Our customers at post counters, freight desks and records offices stamp hundreds of papers a day with a fixed text and the date.
We need a heavy-duty self-inking date stamp for them.

1. It prints a field of 60 x 40 mm and takes our engravers' standard rubber text plates: 60 x 40 x 2.3 mm, on 0.1 mm adhesive film.
2. Day, month and year stand within the text, in characters at least 3.5 mm high. The year must last at least 10 years. The user sets the date by finger, without tools.
3. The date prints as dark as the text, so their faces must be level within 0.1 mm.
4. One push prints, and the stamp inks itself for the next. Its springs ask no more than 25 N of the hand and return it with at least 5 N.
5. It survives blows of 100 N on the grip.
6. The user changes the ink pad without tools and without the die in the way. The pad can't go in the wrong way round.
7. It fits a shelf space 110 mm wide, 70 mm deep and 200 mm high, and weighs no more than 300 g.
8. The user sees where the left and right ends of the print will fall. The stamp must not slide on smooth paper.
9. A full-size sample of the imprint shows on the stamp, so that the right one is picked from the shelf.
10. The frame is rubbed and knocked all day. It must not scuff easily, and it has no paint or plating outside that could wear off.
11. We plan 100,000 a year, at a factory cost of no more than 8 euros each.
12. We are a plastics moulder with a light press shop. We assemble by hand at benches, and have no casting or welding.

# The design

**What the stamp has to withstand**

Heights are from the paper.

1. **Loads.** A 100 N blow on the grip is the worst case. The springs take about 19 N of it at the paper, so some 80 N reaches the die. If nothing lies under the die, the frame must stop the full 100 N.

**Getting a 60 x 40 mm die from pad to paper**

2. **The pad lies overhead and the die turns over.** The alternative is a die that always faces down and a pad that swings aside. A 43 mm pad parked beside a 40 mm field needs 83 mm of depth, and only 70 mm is allowed. Parked at the field's end, its 63 mm bring the width to 123 mm, against 110 mm.
3. **The die turns about its long axis.** Its face stands 9.5 mm from the axle, so the plate's edge swings at √(20² + 9.5²) = 22.1 mm. Turned the other way it would swing at 31.5 mm. That is the axle's whole height at mid stroke, so the stamp would have to grow.
4. **The stroke is 44 mm.** The axle drops from 53.5 to 9.5 mm. The die drops straight off the pad for 4 mm, gathers speed over 6 mm, rolls at 6 degrees per millimetre, and lands the same way in reverse. A rack and pinion would have to drop out of mesh and find its tooth again for those straight ends.
5. **Two cam pins steer the die, one in each cheek.** They stand 7 mm from the axle and 40 degrees apart. A single pin loses its track's flanks where it crosses the axle's slot. With two, the other pin is then 4.5 mm out from the slot's middle and well guided.
6. **The tracks lie in separate acetal cam plates.** The base's core pulls downward and can't form a blind track in a side wall. One plate serves both sides, turned upside down.

**A frame that stands rubbing but stays light**

7. **Plastic bodies wear 1 mm stainless skins.** Bare ABS scuffs, and paint is ruled out. The skins need about 10,500 mm³ of sheet, or 83 g. At 2 mm they would add as much again and take the 250 g stamp over 300 g.
8. **The U-shaped yoke carries the push.** Its ABS crown is hollow for the lock. Steel is about 80 times as stiff as ABS, so the beaded skin over the crown takes most of the bending. I estimate 115 MPa at its screw holes, to be tested.
9. **The axle is 4 mm drawn C45 steel.** With 80 N on the die, each leg gives it 40 N, 18.2 mm from the middle of the hub's bearing: 728 N·mm / 6.28 mm³ = 116 MPa. In the ABS legs it bears over 6.6 mm: 40 / (6.6 x 4) = 1.5 MPa.
10. **The legs run with 0.2 mm of play front and rear.** At rest, 26.5 mm of each leg stands below the top of its acetal collar.

**A soft return**

11. **Two long springs stand in the legs.** The limits of 5 and 25 N allow at most 20 / 44 = 0.45 N/mm. Each spring has 92 coils of 0.5 mm wire, 4.4 mm outside, and gives 0.117 N/mm. Pressed 37 mm at rest and 81 mm at the paper, the pair gives 8.6 and 19 N. Posts inside and bores outside keep them from buckling.

**A date that stays put and prints level**

12. **Four rubber bands have blocks for 12 characters each, not yet drawn:** month, two day digits and year. Bumps behind the characters sit in the wheels' seven flutes and in a groove of the bridge behind the date window. The band's own stretch holds the setting, without click springs.
13. **The band unit is adjustable.** Date and text faces both stand 9.5 mm from the axle, but the scatter of the pieces can exceed 0.1 mm. Four screws move the unit 0.3 mm either way. Paper pushes it against the screw heads, so it can't sink.

**Clean hands at the pad and the wheels**

14. **A button under the knob locks the yoke at two depths.** Hooks in the legs catch raked teeth in the columns. About 7 mm down, the die stands some 5 mm below the pad. At 22 mm, the date wheels face the user. A further push on the knob frees the lock.
15. **The pad slides out at the rear in a tray.** It is 63 x 43 mm, 1.5 mm past every edge of the print. Ribs in the roof fit grooves that are closed at the tray's tab, so it enters one way only.

**Making it**

- Base, yoke, knob, cap, button, tray, die holder and band cover: moulded ABS, with draft and, on the base, columns open outward for side slides.
- Cam plates, collars, spring seats, lock link, band frame and wheels: moulded acetal, because they run or snap.
- Window: moulded polycarbonate from a polished tool.
- Skins: stamped and bent stainless 304, with rounded corners and overbend or coining against springback.
- Pad, card, feet and text plate: cut on steel-rule dies.
- Bands: pressed NBR rubber. Springs: coiled wire.
- For cost, the cam plate, collar, cover half and both wheels are each used twice, and snaps leave only eight screws.
- Bought: two grooved pins ISO 8741 2.5 x 14; one pin ISO 2338 3 x 30; tapping screws, two 2.9 x 13 and four 2.2 x 13; two thin-head 2 x 6 screws.

**Putting it together**

1. Fit bands, wheels and shaft to the band frame, and close the cover.
2. Press the cam pins into the die holder, screw on the band unit over its springs, and stick on the text plate.
3. Put link and lock spring in the yoke, then add skin, leg screws, the knob with the button already in it, knob screws and cap.
4. Pass the die unit into the base from the rear, slightly askew, and snap in the cam plates.
5. Slide on the base skin. Add card and window.
6. Snap the collars into the empty columns, then insert the legs, which lock the collars' arms.
7. With yoke and die at the bottom of the stroke, push the axle in from the right. Its top is then at 11.5 mm, under the skin's notch at 11.8 mm.
8. Insert the return springs, snap in the seats and stick on the feet.
9. Lock the yoke, slide in the tray, make a test print and level the date.

**Check against the brief**

1. Field and plate: met, 60 x 40 mm, with 2.4 mm allowed for plate and film.
2. Date: there is room for its size and years, but the characters must still be drawn. The type blocks are 4 mm high against 3.5 mm, and the year has 12 places against 10. How easily the wheels turn by finger is to be tested.
3. Level within 0.1 mm: met only at nominal sizes. Each stamp needs levelling; to be tested.
4. Springs: met by calculation, 8.6 N at rest and 19 N at the paper. Inking: the die rests 0.3 mm into the pad; even prints are to be tested.
5. 100 N blows: to be tested, above all on yoke, skins and die holder. Life at hundreds of prints a day isn't shown: spring fatigue must be worked out and cam wear tested.
6. Pad change: met. The tray's detents are light, about 2.3 N each by estimate.
7. Size and mass: met, 98 x 62 x 176 mm and 250 g, against 110 x 70 x 200 mm and 300 g.
8. Print ends: met, by notches in the rails 60 mm apart. Grip of the rubber feet: to be tested.
9. Sample imprint: met, a 68 x 52.5 mm card under the window.
10. Surface: met as to coatings, with bare stainless on the frame. Scuffing is to be tested. The runners on the legs are bare ABS, 0.3 mm proud of the skin, and need a tougher face.
11. Volume: the processes suit it. Cost: 8 euros isn't shown; pieces, tools and bench time must be costed before release. Shared tools, snaps and thin skins serve it.
12. Trade: met, no casting or welding. Bands, springs and the zinc-plated axle need outside suppliers.

**Weak spots still open**

- The stamp is tall on a shallow base. Under load it tips on a slope of about 8 degrees, by estimate. Ask the buyer whether any desk slopes so far.
- In the last 5 mm of the stroke the strip on each leg's outer face has left its collar, and the play there grows to 0.5 mm. The strip must reach higher.
- The axle's press fit is smaller than its scatter. Base skin and seats keep it in, but the hole must be sized from moulded samples.
- The window's snap has little bite and needs a deeper barb. Die holder and seats may creep; work this out for the springs' load at rest.
- The base skin's sides aren't hooked at the top, so its overbend must make them hug the columns.
- Renewing a band means taking out seats, springs and axle.

design.py (build123d, millimetres) builds the pieces and their assembly, and ends with product, the parts list, where each made piece names the folder of its shop programs. Its other words: bodies: what moves as one, the first standing still; joins: how the copies of a body hold; joints: a tree, each at 0 in the pose drawn; after: joints that move first; holds_by: the pair that keeps a setting, or hand, or load; stops: copies that meet at the end of a range; followers: pushed along until they touch; springs: their two ends; order: each copy with the way it comes from, and how far; show: about six seconds of the product at work; comes_out: pulls right out; pushed: stays until it is moved on; bends: pressed aside as the other moves; in_place: wound, tied or threaded where it sits; limbs: a latch, tab or flap that bends as part of its piece; carries: the load of its use; yearly: how many are made in a year; spec: the ratings, loads, sizes and flows of such a product; turn: leaves its place by turning. Part 1 of 2:

FILE: design.py
"""Self-inking dater with a steel-clad frame. Pieces of the frame are drawn from the floor, those of the die unit from the axle."""
from functools import cache
from math import acos, cos, degrees, radians, sin, sqrt, tan

from build123d import *


DRAFT, PLAY, SNUG = 0.6, 0.2, 0.1  # draft in degrees; play where pieces run, and where they only seat
SHEET, CUT_R = 1, 1  # thickness of the skins; corner radius of die-cut pieces
FIELD_W, FIELD_D, FIELD_R, TEXT_T = 60, 40, 1.5, 2.3  # the print field, standard for replacement text plates
FILM = 0.1  # the adhesive film under the text plate
STROKE, FACE_Z = 44, 9.5  # the die face stands FACE_Z from the axle
AXLE_Z, MID_Z = STROKE + FACE_Z, STROKE / 2 + FACE_Z
OVERTRAVEL = 0.5  # the slots end so far past pad and paper, so that these take the force

# Base. Side outlines are (y, z) from the foot to the shoulder.
FOOT_W, FOOT_D, FOOT_T, FOOT_Y = 5.5, 8, 2, 25.5
BASE_X, BASE_Y, BASE_TOP, BASE_R = 48, 30, 71, 8
FLOOR, LINING_X = FOOT_T + SHEET, BASE_X - SHEET
EAR_X, EAR_Y, OPENING_X, OPENING_Y, ROOM_Y = 37.3, 28.5, 35.5, 25, 27
SKIN_R, SIDE_R, NOTCH_R = 0.5, 2.5, 1.5
SKIN_SIDE = [(BASE_Y, 0), (BASE_Y, 9.5), (15.6, 21.3), (15.6, 52.5), (EAR_Y, 60.5), (EAR_Y, 75)]
COLUMN_IN = [(29.8, FLOOR), (29.8, 6.6), (12.8, 19), (12.8, 53.2), (29.3, 58.6), (29.3, 70)]
COLUMN_OUT = [(29.7, FLOOR), (29.7, 9.2), (15.2, 21), (15.2, 52.7), (28, 60.3), (28, 70)]
HOLLOW_IN = [(26.6, 0), (26.6, 7), (11.2, 18.3), (11.2, 54.5), (26, 61.4), (26, 72)]
HOLLOW_OUT = [(27.9, 0), (27.9, 8.3), (13.4, 20.1), (13.4, 53.6), (26.2, 61.2), (26.2, 72)]
ROOM_X, WALL_X, RAIL_TOP, BROW_Z = 36.5, 38.2, 7.7, 59.4  # inside and outside of a column's wall; the front opening
ROOF_Z, ROOF_TOP, ROOF_REAR, LUG_Y = BASE_TOP - SHEET, 71.8, 28.1, 15
GUIDE_TOP, GUIDE_H = 54.5, 3  # ribs beside the legs
COLLAR_X, COLLAR_Y, COLLAR_Z = 48.6, 12.3, 63
SEAT_X, SEAT_Y, SEAT_TOP, SEAT_IN, SOLE_Z, SEAT_CATCH = 49, 14.7, 11.6, 39.6, 0.5, 12
CATCH_Y, CATCH_H, BARB, CLIP_T, CLIP_X, CLIP_Y = 11.3, 2.5, 0.8, 1.5, (42, 46), 11.2  # snaps of collars and seats
LEAD_IN = (0.6, 3)  # across and along the stroke; on the tips of a seat's arms, which the leg's foot passes
RAIL_BEVEL, MARK = (28, 5), 0.5  # the rails' sloping edge; the notches that mark the ends of the print field

# Cam plates. The base's core can't form a blind track, so each is a piece of its own that stands a little proud of its wall
PLATE_X, PLATE_Y, PLATE_H, PLATE_WALL, PLATE_FIT, TRACK_X, TRACK_PLAY = (34.6, 38.1), 9.3, 26, 1.5, 0.05, 37, 0.1
STOP_X, STOP_Y, STOP_H, PLATE_BARB, PLATE_BARB_H = 37.2, 5, 0.8, 0.45, 3  # a plate seats on two lugs and snaps behind its wall

# Index window and card
WINDOW_X, WINDOW_TOP, WINDOW_Z, WINDOW_T, PANE_X, PANE_Y = 37.2, 75.5, 58.1, 1.5, 35, (-27, 27.8)
BROW_Y, WINDOW_REAR = WINDOW_T - BASE_Y, ROOF_REAR + SNUG + WINDOW_T
NUB_X, NUB_Z, NUB_W, EYE_W = 20, 71, 6, 6.6  # nubs on the roof, eyes in the window
WINDOW_R, LABEL_T, NOTCH_X, NOTCH_TOP = 2, 0.25, 11, 72.9
CARD_W, CARD_D, CARD_T, CARD_Y = 68, 52.5, 0.3, sum(PANE_Y) / 2
CARD_Z = WINDOW_TOP - WINDOW_T - CARD_T

# Ink cartridge
PAD_W, PAD_D, PAD_T, PAD_SQUEEZE = FIELD_W + 3, FIELD_D + 3, 5, 0.3
PAD_Z = AXLE_Z + FACE_Z - PAD_SQUEEZE
TRAY_Z, TRAY_TOP, TRAY_WALL, TRAY_X, TAB_W, TAB_Y = PAD_Z + PAD_T, 69.6, 1.4, 35.6, 18, 32
LEDGE_X, LEDGE_T, LEDGE_RAMP, KEY_X, KEY_R, KEY_END = 33.3, 2, (2.5, 1.2), 18, 1, ROOM_Y - TRAY_WALL
END_LEDGES, MID_LEDGE, LEDGE_Z = ((-25, -16), (16, 25)), (-11, 12.4), TRAY_Z - PLAY
DETENT_BITE, FINGER_X, FINGER_Y, FINGER_TAPER, SLIT = 0.9, 34.1, (1, 13), 0.4, 1

# Yoke
YOKE_X, YOKE_Y, YOKE_R, CROWN_Z, CROWN_R = 46, 9.3, 5.5, 130.5, 240
LEG_X, LEG_Z, LEG_WALL, ARCH_Z, ARCH_R, PANEL_Y = 38.4, 49, 1.5, 122, 530, 5.6
BEAD_Z, BEAD_R, BEAD_ARC, BEAD_SECTION = 134.3, 110, 44, (8, 8.5)  # the stiffening bead in the crown of the skin
RUNNER_X, RUNNER_Y, RUNNER_TOP = 46.3, 2.55, 102  # the black strip on which a leg runs in its collar
BED_X, BAY_Y, CORE_Y, ARCH_WALL, PANEL_Z = LEG_X + LEG_WALL, (3.7, 8), (-2.2, 1.5), 2.1, 66  # the channels in legs and crown
SKIN_END, LEG_SCREW_Y, LEG_SCREW_Z = AXLE_Z + 1.2, -0.5, 59  # the skin's ends sit on the axle and are screwed to the legs
LEG_SCREW_D, LEG_SCREW_L, LEG_SCREW_HEAD = 2, 6, (4, 0.6)
CORE_Z = LEG_SCREW_Z + 2 * LEG_SCREW_D  # a leg's coring starts well above its screw
SPRING_X, SPRING_Y, SPRING_TOP, POST_TOP, POST_DRAFT = 42.5, 5.4, 119, 66, 0.5  # a return spring stands behind each runner
SPRING_D, SPRING_WIRE, SPRING_COILS, SPRING_FREE = 4.4, 0.5, 92, 153

# Knob. Rows are (z, half width at the front, half width, depth behind the widest line).
KNOB_FRONT, KNOB_MID, KNOB_TOP, KNOB_FLOOR, KNOB_WALL, CAP_TOP = -12.3, -1, 172.3, 136.8, 2, 176.3
KNOB_ROWS = [(129.6, 11, 12.7, 13.6), (133, 10.9, 12.4, 13.2), (137, 10.8, 11.8, 11.8), (141.5, 11.7, 12.3, 11.2), (148, 13.3, 14.2, 12.8),
             (155, 14.4, 15.9, 15.6), (163, 15.1, 16.6, 16.5), (168.5, 15, 16.3, 16.3), (KNOB_TOP + 0.4, 14.4, 15.5, 15.4)]
KNOB_ROOM = [(KNOB_FLOOR, 8.8, 9.6, 8.8), (143, 9.8, 10.5, 9.2), (156, 12.2, 13.3, 13), (KNOB_TOP + 1, 12.5, 13.7, 13.5)]
PANEL_ROWS = [(140, 9.7, 11, -14.7), (152, 11, 13.5, -15.1), (163, 11.8, 14.8, -15.2), (KNOB_TOP, 11.8, 14.4, -14.8)]  # z, face, foot, y
CROWN_ROWS = [(KNOB_TOP, 0, 0), (KNOB_TOP + 2.4, 1.7, 1), (CAP_TOP, 3.6, 3.6)]  # z, how far the sides and the front draw in
APRON_X, APRON_Y, APRON_Z, APRON_TOP, BOW_R, PANEL_BOW = 11.3, -14.8, 123.8, 134.6, 90, 0.6
HOOK_X, HOOK_Z, HOOK_CATCH = (7.2, 8.6), (157, 167), -2.5  # the cap's snap arms
SCREW_X, SCREW_Z, SCREW_D, SCREW_L, PILOT_HOLE = 5.5, 138.1, 2.9, 13, 0.8  # thread-forming screws, in holes of 0.8 diameters

# Lock
BUTTON_W, BUTTON_H, BUTTON_Z, BUTTON_BACK, BUTTON_TRAVEL, DIMPLE_R = 16, 5.5, 128.1, -13, 1.4, 4
FLANGE_X = BUTTON_W / 2 + 1  # the flange's ends stand 0.6 clear of the knob, and one bears the gate
PIVOT_Y, PIVOT_Z, PIVOT_D, LINK_X, LINK_GAP = -5.7, 105, 2.4, (42.2, 44.8), 0.2
NOSE_W, NOSE_Y, NOSE_Z, PAWL_Z, RAKE = 8, -11.8, 127.2, 55, 22
TEETH_Z = (48, 33)  # locked for changing the pad, and for setting the date
LOCK_SPRING_D, LOCK_SPRING_WIRE, LOCK_SPRING_COILS, LOCK_SPRING_Z, LOCK_SPRING_FREE = 3.4, 0.4, 14, 126.7, 18.3

# Die unit, from the axle
AXLE_D, AXLE_L, AXLE_CHAMFER, AXLE_GRIP, HUB_PLAY = 4, 2 * RUNNER_X, 0.3, 0.04, 0.15
PIN_D, PIN_L, PIN_END, PIN_GRIP = 2.5, 14, TRACK_X - PLAY, 0.02  # cam pins, ISO 8741
CAM_R, PIN_ANGLE = 7, 20  # one pin stands before the plumb line, the other behind it
ROLL, EASE = 9.5, 6  # the stroke for each radian that the die turns, and the stroke in which it gathers that speed
PIN_Y, PIN_Z = -CAM_R * sin(radians(PIN_ANGLE)), -CAM_R * cos(radians(PIN_ANGLE))
HOLDER_X, HOLDER_Y, HOLDER_Z, HOLDER_WALL, HUB_X = 31.5, 21.5, FACE_Z - TEXT_T - FILM, 2.2, PLATE_X[0] - PLAY
CHEEK_X, CHEEK_WAIST, CHEEK_TIP, CHEEK_RIBS, RIB_T = 21.5, (17.3, -7), (5, -24.5), (0, -7, -16), 1.2
BEAM_Y, HUB_LAND = (10, 11.6), 4  # ribs behind the die face; the length of a hub that bears on the axle
COVER_X, COVER_Y, COVER_TOP, COVER_Z, COVER_R, COVER_WALL, SLIT_TOP = 16.7, 9.5, 4.3, -25.3, 7.5, 1.4, -5.8
WHEEL_Z, WHEEL_R, WHEEL_T, WHEEL_PITCH, WHEEL_TEETH, DRUM_R, DRUM_FLUTES, SHAFT_D = -13.3, 10.8, 1.4, 8.2, 30, 6, 7, 3
FRAME_X, FRAME_Y, FRAME_TOP, KNEE_Y, PARTITION_X = (13.2, 15), 7.9, COVER_TOP - COVER_WALL - SNUG, 3.6, 0.5
GATE_X, GATE_Z, POCKET_D, POCKET_Y = sum(FRAME_X) / 2, 0, 2.2, FRAME_Y + 0.7  # a pocket in the cover clears the frame's gate
BAND_WEB, TYPE_H, TYPE_L, TYPE_COUNT, BAND_STRETCH = 0.8, 0.8, 4, 12, 0.5  # a band is moulded that much smaller than its drum
BUMP_R, BUMP_H = 2.2, 0.6  # behind each type a bump, which the drum's flutes drive and the bridge's groove holds in line
BRIDGE_R, BRIDGE_H, BRIDGE_Z = 0.6, 3.3, FACE_Z - BAND_WEB - TYPE_H
BRIDGE_Y = TYPE_L / 2 + BRIDGE_R
WIDE_DRUM, DAY_DRUM = WHEEL_PITCH - WHEEL_T - PLAY, (WHEEL_PITCH - WHEEL_T) / 2 - PARTITION_X - SNUG
DATE_X, DATE_WINDOW_X, DATE_Y = 1.5 * WHEEL_PITCH, 12.9, 5.2
# Springs hold the band unit against the heads of its screws, which set the date level with the text, LEVEL either way
BOSS_X, BOSS_Y, BOSS_R, BOSS_Z, FORK_Z, SMALL_SCREW_D, SMALL_SCREW_L, LEVEL = 19.1, 6.2, 2.25, -1.9, (-8.4, -6.4), 2.2, 13, 0.3
BAND_SPRING_D, BAND_SPRING_WIRE, BAND_SPRING_COILS, BAND_SPRING_FREE = 3.4, 0.4, 4, 6.2

SIDE, FRONT, PLAN, CUT, KEEP = Plane.YZ, Plane.XZ, Plane.XY, Mode.SUBTRACT, Mode.INTERSECT


def polygon(points, radius=0):
    with BuildSketch() as outline:
        Polygon(*points)
        if radius:
            fillet(outline.vertices(), radius)
    return outline.sketch


def rectangle(u0, u1, v0, v1, radius=0):
    return polygon([(u0, v0), (u1, v0), (u1, v1), (u0, v1)], radius)


def disc(u, v, diameter):
    with BuildSketch() as outline, Locations((u, v)):
        Circle(diameter / 2)
    return outline.sketch


def both_sides(half, radius=0):
    return polygon(half + [(-u, v) for u, v in reversed(half)], radius)


def draw(sketch, plane, start, end, mode=Mode.ADD, taper=0):
    """Extrudes a sketch along x (SIDE), y (FRONT) or z (PLAN); with taper it narrows toward the end."""
    way = sum(plane.z_dir)
    for face in sketch.faces():
        solid = Solid.extrude(face, (0, 0, abs(end - start)))
        if taper:
            solid = solid.draft(solid.faces().sort_by(Axis.Z)[1:-1], PLAN, taper)
        add(plane.offset(way * start) * (solid if way * (end - start) > 0 else solid.mirror(PLAN)), mode=mode)


def lean(depth):
    return depth * tan(radians(DRAFT))


def clip(root, tip, side):
    """Side outline of a snap arm that rises or hangs from root; its barb catches at tip."""
    way, back = (1 if tip > root else -1), lean(abs(tip - root) + CATCH_H)
    points = [(CLIP_Y - CLIP_T - back, root), (CLIP_Y - back, root), (CLIP_Y, tip), (CATCH_Y + BARB, tip), (CATCH_Y + BARB, tip + way * 0.5),
              (CLIP_Y - 0.3, tip + way * CATCH_H), (CLIP_Y - CLIP_T, tip + way * CATCH_H)]
    return polygon([(side * u, v) for u, v in points])


# ---- Base

def base_outline(inset):
    return rectangle(inset - BASE_X, BASE_X - inset, FOOT_T + inset, BASE_TOP - inset, BASE_R - inset)


def column_section(half):
    with BuildSketch() as section:
        add(both_sides(half))
        fillet(section.vertices().sort_by(Axis.Y)[2:-2], SIDE_R)
    return section.face()


def column(inner, outer, start):
    return Solid.make_loft([(SIDE.offset(x) * column_section(half)).outer_wire() for half, x in ((inner, start), (outer, LINING_X))], ruled=True)


def ledge_top(front, rear, bottom):
    """Side outline between the height bottom and a ledge's top, which ends in a ramp toward the rear."""
    return polygon([(front, bottom), (rear, bottom), (rear, LEDGE_Z - LEDGE_RAMP[1]), (rear - LEDGE_RAMP[0], LEDGE_Z), (front, LEDGE_Z)])


def ledge_window(front, rear):
    return rectangle(LEDGE_X - PLAY, ROOM_X - lean(ROOF_Z), front - PLAY, rear + PLAY)


def plate_blank(grow=0):
    with BuildPart() as blank:
        draw(rectangle(-PLATE_Y - grow, PLATE_Y + grow, -PLATE_H - grow, PLATE_H + grow, 1), SIDE, PLATE_X[0], PLATE_X[1] + 2 * grow)
        draw(rectangle(-STOP_Y - grow, STOP_Y + grow, -PLATE_H - STOP_H - grow, PLATE_H + STOP_H + grow), SIDE, STOP_X, PLATE_X[1] + 2 * grow)
    return blank.part


@cache
def make_base():
    with BuildPart() as base:
        draw(column_section(COLUMN_IN), SIDE, 0, EAR_X)
        add(column(COLUMN_IN, COLUMN_OUT, EAR_X))
        add(column(HOLLOW_IN, HOLLOW_OUT, WALL_X), mode=CUT)
        for s in (-1, 1):  # leg guide, catch for the seat, catch for the collar, rib under the ear
            draw(rectangle(s * (YOKE_Y + PLAY), s * (CATCH_Y + 0.5), FLOOR, GUIDE_TOP), SIDE, WALL_X, WALL_X + GUIDE_H)
            draw(rectangle(s * CATCH_Y, s * (CATCH_Y + 1.7), SEAT_CATCH - CATCH_H, SEAT_CATCH), SIDE, WALL_X, CLIP_X[1], taper=DRAFT)
            rib = [(CATCH_Y, GUIDE_TOP), (COLLAR_Y + 2, GUIDE_TOP), (COLLAR_Y + 2, ROOF_Z), (COLLAR_Y + PLAY, ROOF_Z),
                   (COLLAR_Y + PLAY, GUIDE_TOP + CATCH_H), (CATCH_Y, GUIDE_TOP + CATCH_H)]
            draw(polygon([(s * y, z) for y, z in rib]), SIDE, WALL_X, LINING_X, taper=DRAFT)
        for z in TEETH_Z:  # raked teeth for the lock
            tip, root = -YOKE_Y - 0.3, -13
            draw(polygon([(tip, z), (tip, z + 1.8), (root, z + 3.2), (root, z + (tip - root) * tan(radians(RAKE)))]), SIDE, WALL_X, CLIP_X[1], taper=DRAFT)
        draw(base_outline(SHEET), FRONT, -BASE_Y, BASE_Y, KEEP)
        # the room inside, open to the floor, the front and the rear
        draw(rectangle(-ROOM_X, ROOM_X, -ROOM_Y, ROOM_Y), PLAN, 0, ROOF_Z, CUT, DRAFT)
        for top, y in ((BROW_Z, -BASE_Y), (ROOF_Z, BASE_Y)):
            draw(both_sides([(ROOM_X - lean(RAIL_TOP), RAIL_TOP), (ROOM_X - lean(top), top)]), FRONT, 0, y, CUT)
        draw(rectangle(0, EAR_X, WINDOW_Z - PLAY, ROOF_Z), FRONT, -BASE_Y, BROW_Y, CUT)
        # roof, with its lug beside the leg, ribs under the card and a nub for the window
        draw(rectangle(0, WINDOW_X, BROW_Y, ROOF_REAR), PLAN, ROOF_Z, ROOF_TOP)
        draw(rectangle(PANE_X + PLAY, WINDOW_X, -LUG_Y, LUG_Y), PLAN, ROOF_TOP, WINDOW_TOP, taper=DRAFT)
        for y in (CARD_Y - CARD_D / 2 + 0.6, CARD_Y, CARD_Y + CARD_D / 2 - 0.6):
            draw(rectangle(0, LEDGE_X - 1, y - 0.6, y + 0.6), PLAN, ROOF_TOP, CARD_Z)
        draw(polygon([(ROOF_REAR, NUB_Z), (ROOF_REAR + BARB, NUB_Z), (ROOF_REAR, ROOF_TOP)]), SIDE, NUB_X - NUB_W / 2, NUB_X + NUB_W / 2)
        # key rib and ledges for the ink tray; its detent catches in the window over the middle ledge
        draw(disc(KEY_X, ROOF_Z, 2 * KEY_R), FRONT, -ROOM_Y, KEY_END - PLAY)
        for ends in (*END_LEDGES, MID_LEDGE):
            draw(ledge_top(*ends, LEDGE_Z - LEDGE_T), SIDE, LEDGE_X, ROOM_X)
        for ends in END_LEDGES:
            draw(ledge_window(*ends), PLAN, ROOF_Z, ROOF_TOP, CUT)
        draw(ledge_top(*MID_LEDGE, ROOF_Z), SIDE, LEDGE_X, WALL_X, CUT)
        add(Pos(0, 0, MID_Z) * plate_blank(PLATE_FIT), mode=CUT)
        rail_y = COLUMN_IN[0][0]
        for s in (-1, 1):  # bevel and mark on a rail
            draw(polygon([(s * rail_y, RAIL_BEVEL[1]), (s * rail_y, RAIL_TOP), (s * RAIL_BEVEL[0], RAIL_TOP)]), SIDE, 0, ROOM_X - lean(RAIL_TOP), CUT)
            draw(polygon([(FIELD_W / 2 - MARK, s * rail_y), (FIELD_W / 2, s * (rail_y - MARK)), (FIELD_W / 2 + MARK, s * rail_y)]), PLAN, FLOOR, RAIL_TOP, CUT)
        mirror(about=SIDE)
    return base.part


def depth(turn):
    """How far the yoke is down when the die has turned so far: it gathers speed evenly, then turns at a steady rate. The second half mirrors the first."""
    eased = degrees(EASE / 2 / ROLL)
    if turn > 90:
        return STROKE - depth(180 - turn)
    if turn >= eased:
        return STROKE / 2 - ROLL * radians(90 - turn)
    return depth(eased) - EASE * (1 - sqrt(turn / eased))


def cam_track():
    """The path of the front pin, from the middle of the plate. It falls all the way, so it has no pocket and no branch.
    Where one pin crosses the axle's slot or passes its widest point, the other one steers."""
    def pin(turn):
        return Vector(-CAM_R * sin(radians(PIN_ANGLE + turn)), STROKE / 2 - depth(turn) - CAM_R * cos(radians(PIN_ANGLE + turn)))

    top, run_out = Vector(PIN_Y, STROKE / 2 + PIN_Z + 2 * OVERTRAVEL), Vector(-PIN_Y, AXLE_D)
    with BuildLine() as path:
        Polyline(top + run_out, top, pin(0))
        for turns in ((0, 4, 16), (16, 28, 40), (40, 50, 60), (60, 70, 80), (80, 90, 100), (100, 115, 130), (130, 147, 164), (164, 176, 180)):
            ThreePointArc(*map(pin, turns))
        Polyline(pin(180), -top, -top - run_out)
    return Face(path.wire().offset_2d(PIN_D / 2 + TRACK_PLAY))


def plate_coring():  # in the back, clear of the track
    end = PLATE_H - PLATE_WALL
    with BuildPart() as pockets:
        for s, bottom, top in ((1, -end, end), (-1, -end, -4), (-1, 12, end)):
            draw(rectangle(s * STOP_Y, s * (PLATE_Y - PLATE_WALL), bottom, top, 1), SIDE, PLATE_X[1], PLATE_X[0] + PLATE_WALL)
    return pockets.part


def make_cam_plate():
    """Drawn as the right one, from its middle; the left one is the same, upside down."""
    slot_w, catch = AXLE_D + 2 * TRACK_PLAY, ROOM_X - lean(MID_Z) - SNUG
    with BuildPart() as plate:
        add(plate_blank())
        with BuildSketch() as slot:
            SlotOverall(STROKE + AXLE_D + 2 * OVERTRAVEL, slot_w, rotation=90)
        draw(slot.sketch, SIDE, *PLATE_X, CUT)
        draw(cam_track(), SIDE, PLATE_X[0], TRACK_X, CUT)
        tips = plate.edges().filter_by(Axis.X).filter_by(lambda edge: abs(edge.center().Y + slot_w / 2) < PLATE_FIT).filter_by_position(Axis.Z, -2, 10)
        chamfer(tips, 0.4)  # the points of the island between track and slot
        add(plate_coring(), mode=CUT)
        for s in (-1, 1):
            barb = [(PLATE_X[0], PLATE_Y), (catch - 0.3, PLATE_Y + PLATE_BARB), (catch, PLATE_Y + PLATE_BARB), (catch, PLATE_Y)]
            draw(polygon([(x, s * y) for x, y in barb]), PLAN, -PLATE_BARB_H, PLATE_BARB_H)
    return plate.part

def make_base_skin():
    with BuildPart() as skin:
        draw(base_outline(0), FRONT, -BASE_Y, BASE_Y)
        draw(base_outline(SHEET), FRONT, -BASE_Y, BASE_Y, CUT)
        draw(column_section(SKIN_SIDE), SIDE, 0, BASE_X, KEEP)
        draw(rectangle(0, EAR_X, -BASE_Y, BASE_Y), PLAN, COLLAR_Z, BASE_TOP, CUT)
        draw(rectangle(-OPENING_X, OPENING_X, -OPENING_Y, OPENING_Y, CUT_R), PLAN, FOOT_T, FLOOR, CUT)
        draw(rectangle(-COLLAR_Y - PLAY, COLLAR_Y + PLAY, COLLAR_Z, 2 * BASE_TOP, SKIN_R), SIDE, 0, BASE_X, CUT)
        draw(rectangle(-SEAT_Y - PLAY, SEAT_Y + PLAY, -FLOOR, SEAT_TOP + PLAY, NOTCH_R), SIDE, SEAT_IN - PLAY, BASE_X, CUT)
        fillet(skin.edges().filter_by(Axis.Z).filter_by_position(Axis.X, EAR_X - PLAY, SEAT_IN), SKIN_R)
        mirror(about=SIDE)
    return skin.part


def make_collar():
    with BuildPart() as collar:
        outline = rectangle(-COLLAR_Y, COLLAR_Y, COLLAR_Z, WINDOW_TOP, SKIN_R)
        draw(outline, SIDE, LINING_X, EAR_X, taper=DRAFT)
        draw(outline, SIDE, LINING_X, COLLAR_X)
        draw(polygon([(COLLAR_X, WINDOW_TOP - 5), (COLLAR_X, WINDOW_TOP), (COLLAR_X - 0.8, WINDOW_TOP)]), FRONT, -COLLAR_Y, COLLAR_Y, CUT)
        draw(rectangle(EAR_X, WALL_X + SNUG, -COLLAR_Y, COLLAR_Y), PLAN, COLLAR_Z, ROOF_Z + SNUG, CUT)
        gap = YOKE_Y + PLAY + lean(RUNNER_X - EAR_X)
        draw(rectangle(-gap, gap, COLLAR_Z - 1, WINDOW_TOP + 1), SIDE, EAR_X, RUNNER_X + PLAY, CUT, DRAFT)
        groove = abs(LEG_SCREW_Y) + LEG_SCREW_HEAD[0] / 2 + PLAY  # the head of the leg's screw passes here when the yoke goes in
        draw(rectangle(-groove, groove, COLLAR_Z, WINDOW_TOP), SIDE, RUNNER_X, YOKE_X + LEG_SCREW_HEAD[1] + PLAY, CUT)
        draw(rectangle(0, COLLAR_X, -COLLAR_Y, COLLAR_Y, 1), PLAN, COLLAR_Z, WINDOW_TOP, KEEP)
        for side in (-1, 1):
            draw(clip(COLLAR_Z + 1, GUIDE_TOP - SNUG, side), SIDE, LINING_X - PLAY, CLIP_X[0], taper=DRAFT)
    return collar.part


def barb_window(side):
    return rectangle(*CLIP_X, side * (CLIP_Y - lean(SEAT_CATCH + SNUG - FLOOR + CATCH_H)), side * (CATCH_Y + BARB + 0.3))


def make_spring_seat():
    with BuildPart() as seat:
        draw(rectangle(OPENING_X + PLAY, OPENING_X + PLAY + FOOT_W, FOOT_D / 2 + PLAY - FOOT_Y, FOOT_Y - FOOT_D / 2 - PLAY), PLAN, SOLE_Z, FOOT_T)
        draw(rectangle(SEAT_IN, SEAT_X, -SEAT_Y, SEAT_Y, 1), PLAN, SOLE_Z, FLOOR)
        draw(rectangle(CLIP_X[0], SEAT_X, -SEAT_Y, SEAT_Y, 1), PLAN, FLOOR, SEAT_TOP + 3, taper=DRAFT)
        draw(rectangle(SEAT_IN, LINING_X, 1.6 - SEAT_Y, SEAT_Y - 1.6), PLAN, SEAT_TOP + 3, FLOOR, CUT, DRAFT)
        with BuildSketch() as above:  # the outer wall fills the notch in the skin; two lugs rise behind it
            add(rectangle(-BASE_Y, BASE_Y, FLOOR, 2 * SEAT_TOP))
            add(rectangle(-SEAT_Y, SEAT_Y, -FLOOR, SEAT_TOP, NOTCH_R), mode=CUT)
        draw(above.sketch, SIDE, LINING_X - PLAY, SEAT_X, CUT)
        draw(polygon([(SEAT_X, SEAT_TOP - 2.5), (SEAT_X, SEAT_TOP), (BASE_X, SEAT_TOP)]), FRONT, -SEAT_Y, SEAT_Y, CUT)
        draw(disc(SPRING_X, SPRING_Y, SPRING_D - 2 * SPRING_WIRE - PLAY), PLAN, FLOOR, POST_TOP, taper=POST_DRAFT)  # spring guide
        top = SEAT_CATCH + SNUG + CATCH_H
        lead_in = [(YOKE_Y, top - LEAD_IN[1]), (CLIP_Y - CLIP_T + LEAD_IN[0], top), (YOKE_Y, top)]
        for side in (-1, 1):
            with BuildPart():
                draw(clip(FLOOR, SEAT_CATCH + SNUG, side), SIDE, *CLIP_X)
                draw(polygon([(side * y, z) for y, z in lead_in]), SIDE, *CLIP_X, CUT)
                draw(rectangle(CLIP_X[0] + SNUG, CLIP_X[1] - SNUG, -SEAT_Y, SEAT_Y), PLAN, FLOOR, 2 * SEAT_CATCH, KEEP, DRAFT)
            draw(barb_window(side), PLAN, SOLE_Z, FLOOR, CUT)
    return seat.part


def make_left_spring_seat():
    return make_spring_seat().mirror(SIDE)


def flat(width, depth, thickness):
    with BuildPart() as piece:
        with BuildSketch():
            RectangleRounded(width, depth, CUT_R)
        extrude(amount=thickness)
    return piece.part


def make_foot():
    return flat(FOOT_W, FOOT_D, FOOT_T)


def make_card():
    return flat(CARD_W, CARD_D, CARD_T)


def make_ink_pad():
    return flat(PAD_W, PAD_D, PAD_T)


def window_form(inset):
    with BuildPart() as form:
        with BuildSketch(PLAN.offset(ROOF_TOP)):
            add(rectangle(inset - WINDOW_X, WINDOW_X - inset, inset - BASE_Y, WINDOW_REAR - inset))
        with BuildSketch(PLAN.offset(WINDOW_TOP - inset)):
            add(rectangle(inset / 2 - PANE_X, PANE_X - inset / 2, PANE_Y[0] + inset / 2, PANE_Y[1] - inset / 2))
        loft(ruled=True)
        fillet(form.faces().sort_by(Axis.Z)[-1].edges(), WINDOW_R - inset)
    return form.part


def label_outline():
    return both_sides([(PANE_X - 3, BROW_Z + 0.5), (PANE_X - 1, TRAY_TOP + PLAY)])


def make_window():
    with BuildPart() as window:
        add(window_form(0))
        add(window_form(WINDOW_T), mode=CUT)
        skirt = [(-BASE_Y, ROOF_TOP), (-BASE_Y - PLAY, WINDOW_Z), (BROW_Y - lean(ROOF_TOP - WINDOW_Z), WINDOW_Z), (BROW_Y, ROOF_TOP)]
        draw(polygon(skirt), SIDE, -WINDOW_X, WINDOW_X)
        draw(rectangle(-WINDOW_X, WINDOW_X, WINDOW_Z, 2 * WINDOW_TOP, WINDOW_R), FRONT, -BASE_X, BASE_X, KEEP)
        draw(label_outline(), FRONT, BROW_Y, BROW_Y - LABEL_T, CUT)
        draw(polygon([skirt[2], (BROW_Y + BARB, BROW_Z - SNUG), (BROW_Y - PLAY, BROW_Z - SNUG)]), SIDE, -NOTCH_X, NOTCH_X)  # barb under the brow
        draw(rectangle(-PANE_X, PANE_X, WINDOW_REAR - WINDOW_T, WINDOW_REAR), PLAN, TRAY_TOP + PLAY, ROOF_TOP)
        draw(rectangle(-NOTCH_X, NOTCH_X, 0, NOTCH_TOP), FRONT, 0, WINDOW_REAR, CUT)  # finger notch
        for s in (-1, 1):
            draw(rectangle(s * PANE_X, s * WINDOW_X, -LUG_Y - PLAY, LUG_Y + PLAY), PLAN, ROOF_TOP, WINDOW_TOP, CUT)
            draw(rectangle(s * NUB_X - EYE_W / 2, s * NUB_X + EYE_W / 2, NUB_Z - SNUG, ROOF_TOP), FRONT, ROOF_REAR, WINDOW_REAR, CUT)
    return window.part


def make_ink_tray():
    rim_x, rim_y, front = PAD_W / 2 + TRAY_WALL + PLAY, PAD_D / 2 + TRAY_WALL + PLAY, lean(TRAY_TOP) - ROOM_Y
    rise = ROOM_X - lean(TRAY_Z) + DETENT_BITE - TRAY_X
    crest = MID_LEDGE[1] - DETENT_BITE  # the detent leads in gently, and holds with a flank of 45 degrees
    detent = [(TRAY_X, crest - 4), (TRAY_X + rise, crest - 1), (TRAY_X + rise, crest), (TRAY_X, crest + rise)]
    root, tip = FINGER_Y[0], FINGER_Y[1] + SLIT
    slit = [(FINGER_X - SLIT, root), (FINGER_X, root), (FINGER_X + FINGER_TAPER, tip), (FINGER_X - SLIT, tip)]
    with BuildPart() as tray:
        with BuildSketch() as plate:
            add(rectangle(-TRAY_X, TRAY_X, front, ROOM_Y, 2))
            add(rectangle(-TAB_W / 2, TAB_W / 2, 0, TAB_Y, 3))
            for s in (-1, 1):  # a springy finger with a detent; it tapers, which leaves its tip room to bend
                add(polygon([(s * x, y) for x, y in detent]))
                add(polygon([(s * x, y) for x, y in slit], 0.4), mode=CUT)
                add(rectangle(s * (FINGER_X - SLIT / 2), s * ROOM_X, FINGER_Y[1], tip), mode=CUT)
        draw(plate.sketch, PLAN, TRAY_Z, TRAY_TOP)
        draw(rectangle(-rim_x, rim_x, -rim_y, rim_y, 2), PLAN, TRAY_Z, PAD_Z + 0.5, taper=DRAFT)
        draw(rectangle(TRAY_WALL - rim_x, rim_x - TRAY_WALL, TRAY_WALL - rim_y, rim_y - TRAY_WALL, 1), PLAN, PAD_Z, TRAY_Z, CUT, DRAFT)
        draw(rectangle(3 - TAB_W / 2, TAB_W / 2 - 3, TAB_Y - TRAY_WALL, TAB_Y), PLAN, TRAY_Z, TRAY_Z - 2)
        for s in (-1, 1):  # a key groove, closed at the tab so that the tray goes in one way only, and a lead-in under the nose
            draw(disc(s * KEY_X, ROOF_Z + PLAY, 2 * (KEY_R + PLAY)), FRONT, front, KEY_END, CUT)
            draw(polygon([(front, TRAY_Z), (front + LEDGE_RAMP[0], TRAY_Z), (front, TRAY_Z + 0.7)]), SIDE, s * (LEDGE_X - 1), s * TRAY_X, CUT)
    return tray.part


# ---- Yoke

def arched(half_width, top, arch_r, corner_r, bottom):
    with BuildSketch() as outline:
        add(rectangle(-half_width, half_width, bottom, top + 1))
        with Locations((0, top - arch_r)):
            Circle(arch_r, mode=KEEP)
        if corner_r:
            fillet(outline.vertices().sort_by(Axis.Y)[-2:], corner_r)
    return outline.sketch


def yoke_outline(inset, bottom=LEG_Z):
    return arched(YOKE_X - inset, CROWN_Z - inset, CROWN_R - inset, YOKE_R - inset, bottom)


@cache
def yoke_form(inset, half_depth=YOKE_Y, bottom=LEG_Z):
    """All that lies under the yoke's skin (inset SHEET) or within its outside (inset 0), with the bead."""
    with BuildPart() as form:
        with BuildSketch(PLAN.offset(BEAD_Z - BEAD_R).rotated((0, 90 - BEAD_ARC / 2, 0))), Locations((BEAD_SECTION[0] - BEAD_R, 0)):
            Ellipse(BEAD_SECTION[0] - inset, BEAD_SECTION[1] - inset)
        revolve(axis=Axis((0, 0, BEAD_Z - BEAD_R), (0, 1, 0)), revolution_arc=BEAD_ARC)
        draw(yoke_outline(inset, bottom), FRONT, -half_depth, half_depth)
        fillet(form.edges().filter_by(GeomType.BSPLINE), 1.5 + inset)
    return form.part


def spring_bore():
    """Behind a runner the spring's channel is closed all round; its mouth is flared."""
    top = SPRING_D / 2 + 0.15
    bottom = top + (RUNNER_TOP - LEG_Z) * tan(radians(POST_DRAFT))
    with BuildPart() as bore:
        with BuildSketch(FRONT):
            Polygon((0, LEG_Z), (bottom + 0.3, LEG_Z), (bottom, LEG_Z + 1), (top, RUNNER_TOP + SNUG), (0, RUNNER_TOP + SNUG))
        revolve(axis=Axis.Z)
    return Pos(SPRING_X, SPRING_Y) * bore.part


@cache
def make_yoke():
    top = YOKE_X - SHEET
    with BuildPart() as yoke:
        with BuildSketch() as outline:
            add(yoke_outline(SHEET))
            add(arched(LEG_X, ARCH_Z, ARCH_R, 2, LEG_Z), mode=CUT)
        for side in (-1, 1):
            draw(outline.sketch, FRONT, 0, side * YOKE_Y, taper=DRAFT)
        draw(rectangle(0, BASE_X, -BASE_Y, BASE_Y), PLAN, 0, BEAD_Z, KEEP)
        for side in (-1, 1):  # a step beside the inner panel, and a bevel round the opening
            draw(arched(LEG_X + 0.4, ARCH_Z + 0.4, ARCH_R, 2.4, PANEL_Z), FRONT, side * YOKE_Y, side * PANEL_Y, CUT, DRAFT)
            draw(arched(LEG_X + 1.1, ARCH_Z + 1.1, ARCH_R, 3.1, 0), FRONT, side * YOKE_Y, side * (YOKE_Y - 0.8), CUT, 45)
        draw(rectangle(RUNNER_Y, YOKE_Y, LEG_Z, RUNNER_TOP, 1.2), SIDE, top - PLAY, RUNNER_X)
        draw(polygon([(RUNNER_X, RUNNER_TOP - 2), (RUNNER_X, RUNNER_TOP), (YOKE_X - SNUG, RUNNER_TOP)]), FRONT, 0, YOKE_Y, CUT)
        # channels for the spring and the lock link, and coring
        add(spring_bore(), mode=CUT)
        spring_bay = [SPRING_Y + s * (SPRING_D / 2 + PLAY) for s in (-1, 1)]
        for y0, y1, z0, z1 in ((*spring_bay, RUNNER_TOP, SPRING_TOP), (-BAY_Y[1], -BAY_Y[0], 0, CROWN_Z), (*CORE_Y, CORE_Z, SPRING_TOP)):
            draw(rectangle(y0, y1, z0, z1), SIDE, top, BED_X, CUT, DRAFT)
        with BuildPart(mode=CUT):
            draw(rectangle(-BASE_X, BASE_X, -BAY_Y[1], BAY_Y[1]), PLAN, CROWN_Z, SPRING_TOP, taper=DRAFT)
            draw(arched(BASE_X, ARCH_Z + ARCH_WALL, ARCH_R, 0, 0), FRONT, -YOKE_Y, YOKE_Y, CUT)
            for s in (-1, 1):  # ribs that stiffen the crown; the beaded skin carries most of the hand's force
                draw(rectangle(SCREW_X, BASE_X, s * (BAY_Y[0] - LEG_WALL), s * BAY_Y[0]), PLAN, SPRING_TOP, CROWN_Z, CUT, DRAFT)
        # cradle for the link, and openings for its pawl and its nose
        draw(rectangle(-BAY_Y[1], -BAY_Y[0], PIVOT_Z - 3.3, PIVOT_Z + 1), SIDE, BED_X, LINK_X[0] - PLAY)
        draw(rectangle(PIVOT_Y - PIVOT_D / 2 - SNUG, PIVOT_Y + PIVOT_D / 2 + SNUG, PIVOT_Z - PIVOT_D / 2, PIVOT_Z + 4, PIVOT_D / 2), SIDE, BED_X, LINK_X[0], CUT)
        draw(rectangle(LINK_X[0] - PLAY, top, 0, BASE_TOP), FRONT, -YOKE_Y, PIVOT_Y, CUT)
        draw(rectangle(-NOSE_W / 2 - PLAY, NOSE_W / 2 + PLAY, NOSE_Z - 1.4, BEAD_Z, 0.8), FRONT, -YOKE_Y, PIVOT_Y, CUT)
        # the foot: a lead-in, the axle's eye right through the leg, and the hole for the skin's screw
        draw(polygon([(LEG_X, LEG_Z), (LEG_X + 0.4, LEG_Z), (LEG_X, LEG_Z + 1.5)]), FRONT, -YOKE_Y, YOKE_Y, CUT)
        draw(disc(0, AXLE_Z, AXLE_D - AXLE_GRIP), SIDE, LEG_X, top, CUT)
        draw(disc(LEG_SCREW_Y, LEG_SCREW_Z, PILOT_HOLE * LEG_SCREW_D), SIDE, LEG_X, top, CUT)
        # the shelf on which the button slides
        draw(rectangle(-BUTTON_W / 2 - 1.2, BUTTON_W / 2 + 1.2, APRON_Z, BUTTON_Z - BUTTON_H / 2 - PLAY), FRONT, -YOKE_Y, BUTTON_BACK + PLAY, taper=DRAFT)
        # boss for the knob's screw, nest for the lock spring
        with BuildPart():
            draw(disc(SCREW_X, 0, 2 * SCREW_D), PLAN, ARCH_Z + 1, BEAD_Z, taper=DRAFT)
            add(yoke_form(SHEET), mode=KEEP)
        draw(disc(SCREW_X, 0, PILOT_HOLE * SCREW_D), PLAN, ARCH_Z + 2.5, BEAD_Z, CUT)
        with BuildSketch() as nest:
            add(rectangle(0, LOCK_SPRING_D, ARCH_Z + 1, LOCK_SPRING_Z))
            add(disc(0, LOCK_SPRING_Z, LOCK_SPRING_D + PLAY), mode=CUT)
        draw(nest.sketch, FRONT, BAY_Y[1] - 2, BAY_Y[1] + 0.5)
        split(bisect_by=SIDE)
        mirror(about=SIDE)
        draw(disc(0, AXLE_Z, AXLE_D + SNUG), SIDE, LEG_X, top, CUT)  # the axle slips through the right leg and is pressed into the left one
    return yoke.part


def make_yoke_skin():
    with BuildPart() as skin:
        add(yoke_form(0, YOKE_Y, SKIN_END))
        add(yoke_form(SHEET, YOKE_Y + 1), mode=CUT)
        draw(rectangle(RUNNER_Y - PLAY, BASE_Y, 0, RUNNER_TOP + PLAY, 1.4), SIDE, -YOKE_X, YOKE_X, CUT)
        draw(disc(0, AXLE_Z, AXLE_D + SNUG), SIDE, -YOKE_X, YOKE_X, CUT)
        draw(disc(LEG_SCREW_Y, LEG_SCREW_Z, LEG_SCREW_D + 2 * PLAY), SIDE, -YOKE_X, YOKE_X, CUT)
        with Locations((0, 0, BEAD_Z)), GridLocations(2 * SCREW_X, 0, 2, 1):
            Hole(SCREW_D / 2 + PLAY)
    return skin.part


def make_lock_link():
    front, rear, swing = LINK_GAP - BAY_Y[1], -BAY_Y[0] - LINK_GAP, degrees(BUTTON_TRAVEL / (NOSE_Z - PIVOT_Z))
    with BuildPart() as link:
        with BuildSketch() as stirrup:
            add(arched(LINK_X[1], CROWN_Z - SHEET - 0.4, CROWN_R, YOKE_R - SHEET, PAWL_Z - 3))
            add(arched(LINK_X[0], ARCH_Z + ARCH_WALL + 0.3, ARCH_R, 1, 0), mode=CUT)
        draw(stirrup.sketch, FRONT, front, rear)
        pawl = [(PIVOT_Y, PAWL_Z - (PIVOT_Y - front) * tan(radians(RAKE - swing))), (front, PAWL_Z), (front, PAWL_Z - 1.5), (PIVOT_Y, PAWL_Z - 3), (rear, PAWL_Z - 3)]
        upper = [(rear, PIVOT_Z), (PIVOT_Y, SPRING_TOP), (PIVOT_Y, CROWN_Z), (front, CROWN_Z), (front, PIVOT_Z), (PIVOT_Y, PIVOT_Z - 14)]
        draw(polygon(pawl + upper), SIDE, -YOKE_X, YOKE_X, KEEP)
        for side in (-1, 1):
            draw(disc(PIVOT_Y, PIVOT_Z, PIVOT_D), SIDE, side * (BED_X + PLAY), side * LINK_X[0])
        draw(rectangle(-NOSE_W / 2, NOSE_W / 2, NOSE_Z - 1.1, NOSE_Z + 1.1, 0.5), FRONT, front, NOSE_Y, taper=DRAFT)
        draw(disc(0, LOCK_SPRING_Z, LOCK_SPRING_D - 1), FRONT, PIVOT_Y, PIVOT_Y + 3)
    return link.part


def bow(y):
    return disc(0, y + BOW_R, 2 * BOW_R)


def make_button():
    with BuildPart() as button:
        draw(rectangle(-BUTTON_W / 2, BUTTON_W / 2, BUTTON_Z - BUTTON_H / 2, BUTTON_Z + BUTTON_H / 2, 0.6), FRONT, BUTTON_BACK, APRON_Y - 1)
        draw(bow(APRON_Y - 0.7), PLAN, APRON_Z, APRON_TOP, KEEP)
        draw(rectangle(-FLANGE_X, FLANGE_X, BUTTON_Z - BUTTON_H / 2, BUTTON_Z + BUTTON_H / 2), FRONT, BUTTON_BACK, NOSE_Y)
        for s in (-1, 1):  # stops, which also guide it between the knob and the yoke's shelf
            draw(rectangle(s * (BUTTON_W / 2 - 1.5), s * BUTTON_W / 2, BUTTON_Z - BUTTON_H / 2, BUTTON_Z + BUTTON_H / 2), FRONT, NOSE_Y, -YOKE_Y - BUTTON_TRAVEL)
        draw(rectangle(-YOKE_Y - BUTTON_TRAVEL - PLAY, 0, CROWN_Z - SHEET - 0.4, APRON_TOP), SIDE, -BUTTON_W, BUTTON_W, CUT)  # clear of the skin's edge
        with Locations((0, APRON_Y - 0.4 - DIMPLE_R, BUTTON_Z)):
            Sphere(DIMPLE_R, mode=CUT)
    return button.part


def knob_rim(z, front_x, x, depth, front_y=KNOB_FRONT):
    """The knob's outline at one height, from one front corner round the back to the other."""
    full, edges = 0.68, []
    for s in (-1, 1):
        edges.append(Edge.make_bezier((s * front_x, front_y, z), (s * x, (front_y + KNOB_MID) / 2, z), (s * x, KNOB_MID, z)))
        edges.append(Edge.make_bezier((s * x, KNOB_MID, z), (s * x, KNOB_MID + full * depth, z), (s * full * x, KNOB_MID + depth, z), (0, KNOB_MID + depth, z)))
    return edges


def knob_section(z, front_x, x, depth, front_y=KNOB_FRONT):
    return Wire([Edge.make_line((-front_x, front_y, z), (front_x, front_y, z)), *knob_rim(z, front_x, x, depth, front_y)])


def knob_room():
    return Solid.make_loft([knob_section(*row, KNOB_FRONT + KNOB_WALL + lean(KNOB_TOP - row[0])) for row in KNOB_ROOM], ruled=True)


def knob_socket():
    """The hollow in the knob's foot, for the yoke's crown and the button."""
    with BuildPart() as socket:
        add(yoke_form(0, YOKE_Y + SNUG))
        draw(rectangle(-9.5, 9.5, -9.8, 9.8, 6), PLAN, APRON_Z, KNOB_FLOOR - KNOB_WALL, taper=DRAFT)
        draw(rectangle(-BUTTON_W / 2 - 1.6, BUTTON_W / 2 + 1.6, BUTTON_BACK - 0.05, 0), PLAN, APRON_Z, BUTTON_Z + BUTTON_H / 2 + PLAY, taper=DRAFT)
    return socket.part


def seam(z):
    """Side outline between the height z and the seam of knob and cap, which rises toward the back by the draft."""
    return polygon([(KNOB_FRONT, KNOB_TOP), (BASE_Y, KNOB_TOP + lean(BASE_Y - KNOB_FRONT)), (BASE_Y, z), (KNOB_FRONT, z)])

@cache
def make_knob():
    with BuildPart() as knob:
        add(Solid.make_loft([knob_section(*row) for row in KNOB_ROWS]))
        draw(seam(CAP_TOP), SIDE, -BASE_X, BASE_X, CUT)
        with BuildPart() as frame:  # the apron that frames the button
            with BuildSketch() as apron:
                add(arched(APRON_X, APRON_TOP, 45, 1.5, APRON_Z))
                fillet(apron.vertices().group_by(Axis.Y)[0], 1.5)
            draw(apron.sketch, FRONT, -YOKE_Y - SNUG, APRON_Y, taper=1)
            draw(bow(APRON_Y), PLAN, APRON_Z, APRON_TOP, KEEP)
            fillet(frame.faces().sort_by(Axis.Y)[0].edges(), 0.9)
        add(knob_socket(), mode=CUT)
        add(knob_room(), mode=CUT)
        draw(rectangle(-BUTTON_W / 2 - PLAY, BUTTON_W / 2 + PLAY, BUTTON_Z - BUTTON_H / 2 - PLAY, BUTTON_Z + BUTTON_H / 2 + PLAY, 0.8), FRONT, APRON_Y, NOSE_Y, CUT)
        with BuildPart():  # screw bosses
            for x in (-SCREW_X, SCREW_X):
                draw(disc(x, 0, 2 * (SCREW_D + PLAY)), PLAN, BEAD_Z - 1, SCREW_Z)
            add(yoke_form(0), mode=CUT)
        with Locations((0, 0, SCREW_Z)), GridLocations(2 * SCREW_X, 0, 2, 1):
            Hole(SCREW_D / 2 + PLAY, SCREW_Z - CROWN_Z)
        for s in (-1, 1):  # window and catch rib for an arm of the cap
            draw(rectangle(s * (HOOK_X[0] - 1), s * (HOOK_X[1] + 1), HOOK_Z[0] - SNUG, HOOK_Z[1] + SNUG), FRONT, KNOB_FRONT, KNOB_FRONT + KNOB_WALL + 1, CUT)
            with BuildPart():
                draw(rectangle(s * (HOOK_X[1] - 0.15), s * BASE_Y, HOOK_CATCH - 1.8, HOOK_CATCH + 0.05), PLAN, KNOB_FLOOR, HOOK_Z[1] + 1, taper=0.5)
                add(knob_room(), mode=KEEP)
    return knob.part


def panel_face(z, face_x, foot_x, y, back=KNOB_FRONT):
    """The front of the cap at one height: a bowed face between two bevels."""
    return [Edge.make_line((-foot_x, back, z), (-face_x, y, z)), Edge.make_three_point_arc((-face_x, y, z), (0, y - PANEL_BOW, z), (face_x, y, z)),
            Edge.make_line((face_x, y, z), (foot_x, back, z))]


def crown_section(z, side, front):
    (_, foot_x, x, depth), (_, face_x, _, y) = KNOB_ROWS[-1], PANEL_ROWS[-1]
    corner_x, corner_y = foot_x - side * 0.7, KNOB_FRONT + front
    return Wire([*panel_face(z, face_x - side / 4, corner_x, y + front, corner_y), *knob_rim(z, corner_x, x - side, depth - side, corner_y)])


def make_cap():
    with BuildPart() as cap:
        add(Solid.make_loft([Wire(panel_face(*row)).close() for row in PANEL_ROWS]))
        add(Solid.make_loft([crown_section(*row) for row in CROWN_ROWS]))
        draw(seam(APRON_Z), SIDE, -BASE_X, BASE_X, CUT)
        low = PANEL_ROWS[0][0]
        draw(polygon([(KNOB_FRONT - 1, low), (KNOB_FRONT - 4, low), (KNOB_FRONT - 4, low + 2.4)]), SIDE, -BASE_Y, BASE_Y, CUT)
        for s in (-1, 1):  # snap arms
            inner, outer, catch = HOOK_X[0], HOOK_X[1], HOOK_CATCH - SNUG
            arm = [(inner - 0.2, KNOB_FRONT), (outer + 0.1, KNOB_FRONT), (outer, catch), (outer + 0.8, catch), (outer + 0.8, catch + 1.2),
                   (outer - 0.3, catch + 3.2), (inner, catch + 3.2)]
            with BuildPart():
                draw(polygon([(s * u, v) for u, v in arm]), PLAN, *HOOK_Z)
                draw(rectangle(-BASE_X, BASE_X, *HOOK_Z), FRONT, KNOB_FRONT, BASE_Y, KEEP, DRAFT)
    return cap.part


# ---- Die unit

def make_axle():
    with BuildPart() as axle:
        Cylinder(AXLE_D / 2, AXLE_L)
        chamfer(axle.edges().filter_by(GeomType.CIRCLE), AXLE_CHAMFER)
    return axle.part


def cheek_outline():
    with BuildSketch() as cheek:
        with BuildLine():
            ThreePointArc(CHEEK_TIP, CHEEK_WAIST, (HOLDER_Y, HOLDER_Z))
            Polyline((HOLDER_Y, HOLDER_Z), (0, HOLDER_Z), (0, CHEEK_TIP[1]), CHEEK_TIP)
        make_face()
        mirror(about=SIDE)
    return cheek.sketch


def cheek_hollow():
    with BuildSketch() as hollow:
        add(cheek_outline())
        offset(amount=-HOLDER_WALL, kind=Kind.INTERSECTION)
    return hollow.sketch


@cache
def make_die_holder():
    under = HOLDER_Z - HOLDER_WALL
    with BuildPart() as holder:
        draw(cheek_outline(), SIDE, 0, HOLDER_X)
        draw(cheek_hollow(), SIDE, HOLDER_X, CHEEK_X + HOLDER_WALL, CUT, DRAFT)
        with BuildSketch() as arch:
            add(both_sides([(CHEEK_X + lean(30), -30), (CHEEK_X, 0)]))
            fillet(arch.vertices().group_by(Axis.Y)[-1], 5)
        draw(arch.sketch, FRONT, -HOLDER_Y, HOLDER_Y, CUT)
        draw(rectangle(-CHEEK_X - lean(30), CHEEK_X + lean(30), 2.6 - HOLDER_Y, HOLDER_Y - 2.6), PLAN, -30, under, CUT, DRAFT)
        draw(polygon([(CHEEK_X, CHEEK_TIP[1] + 1.6), (CHEEK_X, CHEEK_TIP[1]), (CHEEK_X + 5, CHEEK_TIP[1])]), FRONT, -HOLDER_Y, HOLDER_Y, CUT)
        with BuildPart():  # ribs in the cheek
            for z in CHEEK_RIBS:
                draw(rectangle(-HOLDER_Y, HOLDER_Y, z - RIB_T / 2, z + RIB_T / 2), SIDE, CHEEK_X + HOLDER_WALL, HOLDER_X - 1, taper=DRAFT)
            draw(cheek_hollow(), SIDE, CHEEK_X, HOLDER_X, KEEP)
        # hub and the boss of a cam pin, whose hole goes through so that it can be driven out
        draw(disc(0, 0, AXLE_D + 3.6), SIDE, CHEEK_X + 1, HUB_X, taper=DRAFT)
        draw(disc(PIN_Y, PIN_Z, PIN_D + 3.3), SIDE, CHEEK_X + 1, HUB_X, taper=DRAFT)
        draw(polygon([(PIN_Y * u + v, PIN_Z * u) for u, v in ((0, -2), (0, 2), (1, 2), (1, -2))]), SIDE, CHEEK_X + 1, HOLDER_X, taper=DRAFT)
        draw(disc(0, 0, AXLE_D + HUB_PLAY), SIDE, CHEEK_X - 1, HUB_X, CUT)
        draw(disc(PIN_Y, PIN_Z, PIN_D - PIN_GRIP), SIDE, CHEEK_X - 1, HUB_X, CUT)
        # the hub is relieved toward its outer end, and a rib runs from cheek to cheek, so that the middle of the die prints too
        draw(disc(0, 0, AXLE_D + 2 * PLAY), SIDE, CHEEK_X + HUB_LAND, HUB_X, CUT)
        draw(rectangle(-CHEEK_X - 1, CHEEK_X + 1, *BEAM_Y), PLAN, under, BOSS_Z, taper=DRAFT)
        # bosses for the band unit's screws, with blind holes that leave the die face whole, and the date window
        for y in (-BOSS_Y, BOSS_Y):
            draw(rectangle(BOSS_X - BOSS_R, CHEEK_X + HOLDER_WALL, y - BOSS_R, y + BOSS_R, 2), PLAN, under, BOSS_Z, taper=DRAFT)
            draw(disc(BOSS_X, y, PILOT_HOLE * SMALL_SCREW_D), PLAN, BOSS_Z, HOLDER_Z - 1.3, CUT, DRAFT)
        draw(rectangle(-DATE_WINDOW_X, DATE_WINDOW_X, -DATE_Y, DATE_Y, CUT_R), PLAN, under, HOLDER_Z, CUT)
        add(holder.part, rotation=(0, 0, 180))
    return holder.part


def make_text_plate():  # blank, to be engraved to order
    with BuildPart() as plate:
        with BuildSketch():
            RectangleRounded(FIELD_W, FIELD_D, FIELD_R)
            RectangleRounded(2 * DATE_WINDOW_X, 2 * DATE_Y, CUT_R, mode=CUT)
        extrude(amount=TEXT_T)
    return plate.part


def bridge_section(grow=0):
    """Flat over the whole height of the type; it narrows below, clear of the bands' bumps."""
    top, bottom = BRIDGE_Z + grow, BRIDGE_Z - BRIDGE_H
    with BuildSketch() as section:
        add(both_sides([(TYPE_L / 2, bottom), (BRIDGE_Y + grow, BRIDGE_Z - 1), (BRIDGE_Y + grow, top)]))
        fillet(section.vertices().group_by(Axis.Y)[-1], BRIDGE_R + grow)
    return section.sketch


def axle_slot():
    """The band unit slides on the axle when it is levelled."""
    with BuildSketch() as slot:
        SlotCenterToCenter(2 * LEVEL, AXLE_D + PLAY, rotation=90)
    return slot.sketch


def make_band_frame():
    floor, inner = COVER_Z + COVER_WALL + lean(COVER_R - COVER_WALL) / 2, DATE_X - WHEEL_T / 2
    with BuildPart() as frame:
        with BuildSketch() as side:
            add(rectangle(-FRAME_Y, FRAME_Y, floor, FRAME_TOP))
            fillet(side.vertices().group_by(Axis.Y)[0], COVER_R - COVER_WALL + 0.6)
            add(rectangle(-KNEE_Y, KNEE_Y, 0, COVER_TOP))
        draw(side.sketch, SIDE, *FRAME_X)
        draw(side.sketch, SIDE, 0, PARTITION_X)  # between the day bands
        for s in (-1, 1):
            for x, way in ((FRAME_X[0], 1), (PARTITION_X, -1)):
                draw(polygon([(x, 0), (x + way * lean(FRAME_Y), s * FRAME_Y), (x, s * FRAME_Y)]), PLAN, floor, HOLDER_Z, CUT)
        draw(bridge_section(), SIDE, 0, inner)
        draw(disc(0, BRIDGE_Z - BUMP_H + BUMP_R, 2 * BUMP_R), SIDE, 0, inner, CUT)
        # ribs that keep the bands apart, and the knee that joins bridge and side under the die plate
        for x0, x1 in ((0, PARTITION_X), (WHEEL_PITCH / 2 - 0.6, WHEEL_PITCH / 2 + 0.6), (inner, DATE_WINDOW_X - PLAY)):
            draw(bridge_section(0.7), SIDE, x0, x1)
        draw(rectangle(-TYPE_L / 2, TYPE_L / 2, FRAME_TOP, BRIDGE_Z - BRIDGE_H), SIDE, 0, PARTITION_X)
        draw(rectangle(-TYPE_L / 2, TYPE_L / 2, AXLE_D / 2, BRIDGE_Z - BRIDGE_H), SIDE, inner - 2, DATE_WINDOW_X - PLAY)
        draw(rectangle(-TYPE_L / 2, TYPE_L / 2, AXLE_D / 2, COVER_TOP), SIDE, inner, FRAME_X[1])
        draw(axle_slot(), SIDE, 0, FRAME_X[1], CUT)
        draw(disc(0, WHEEL_Z, SHAFT_D + SNUG), SIDE, 0, FRAME_X[1], CUT)
        mirror(about=SIDE)
    return frame.part
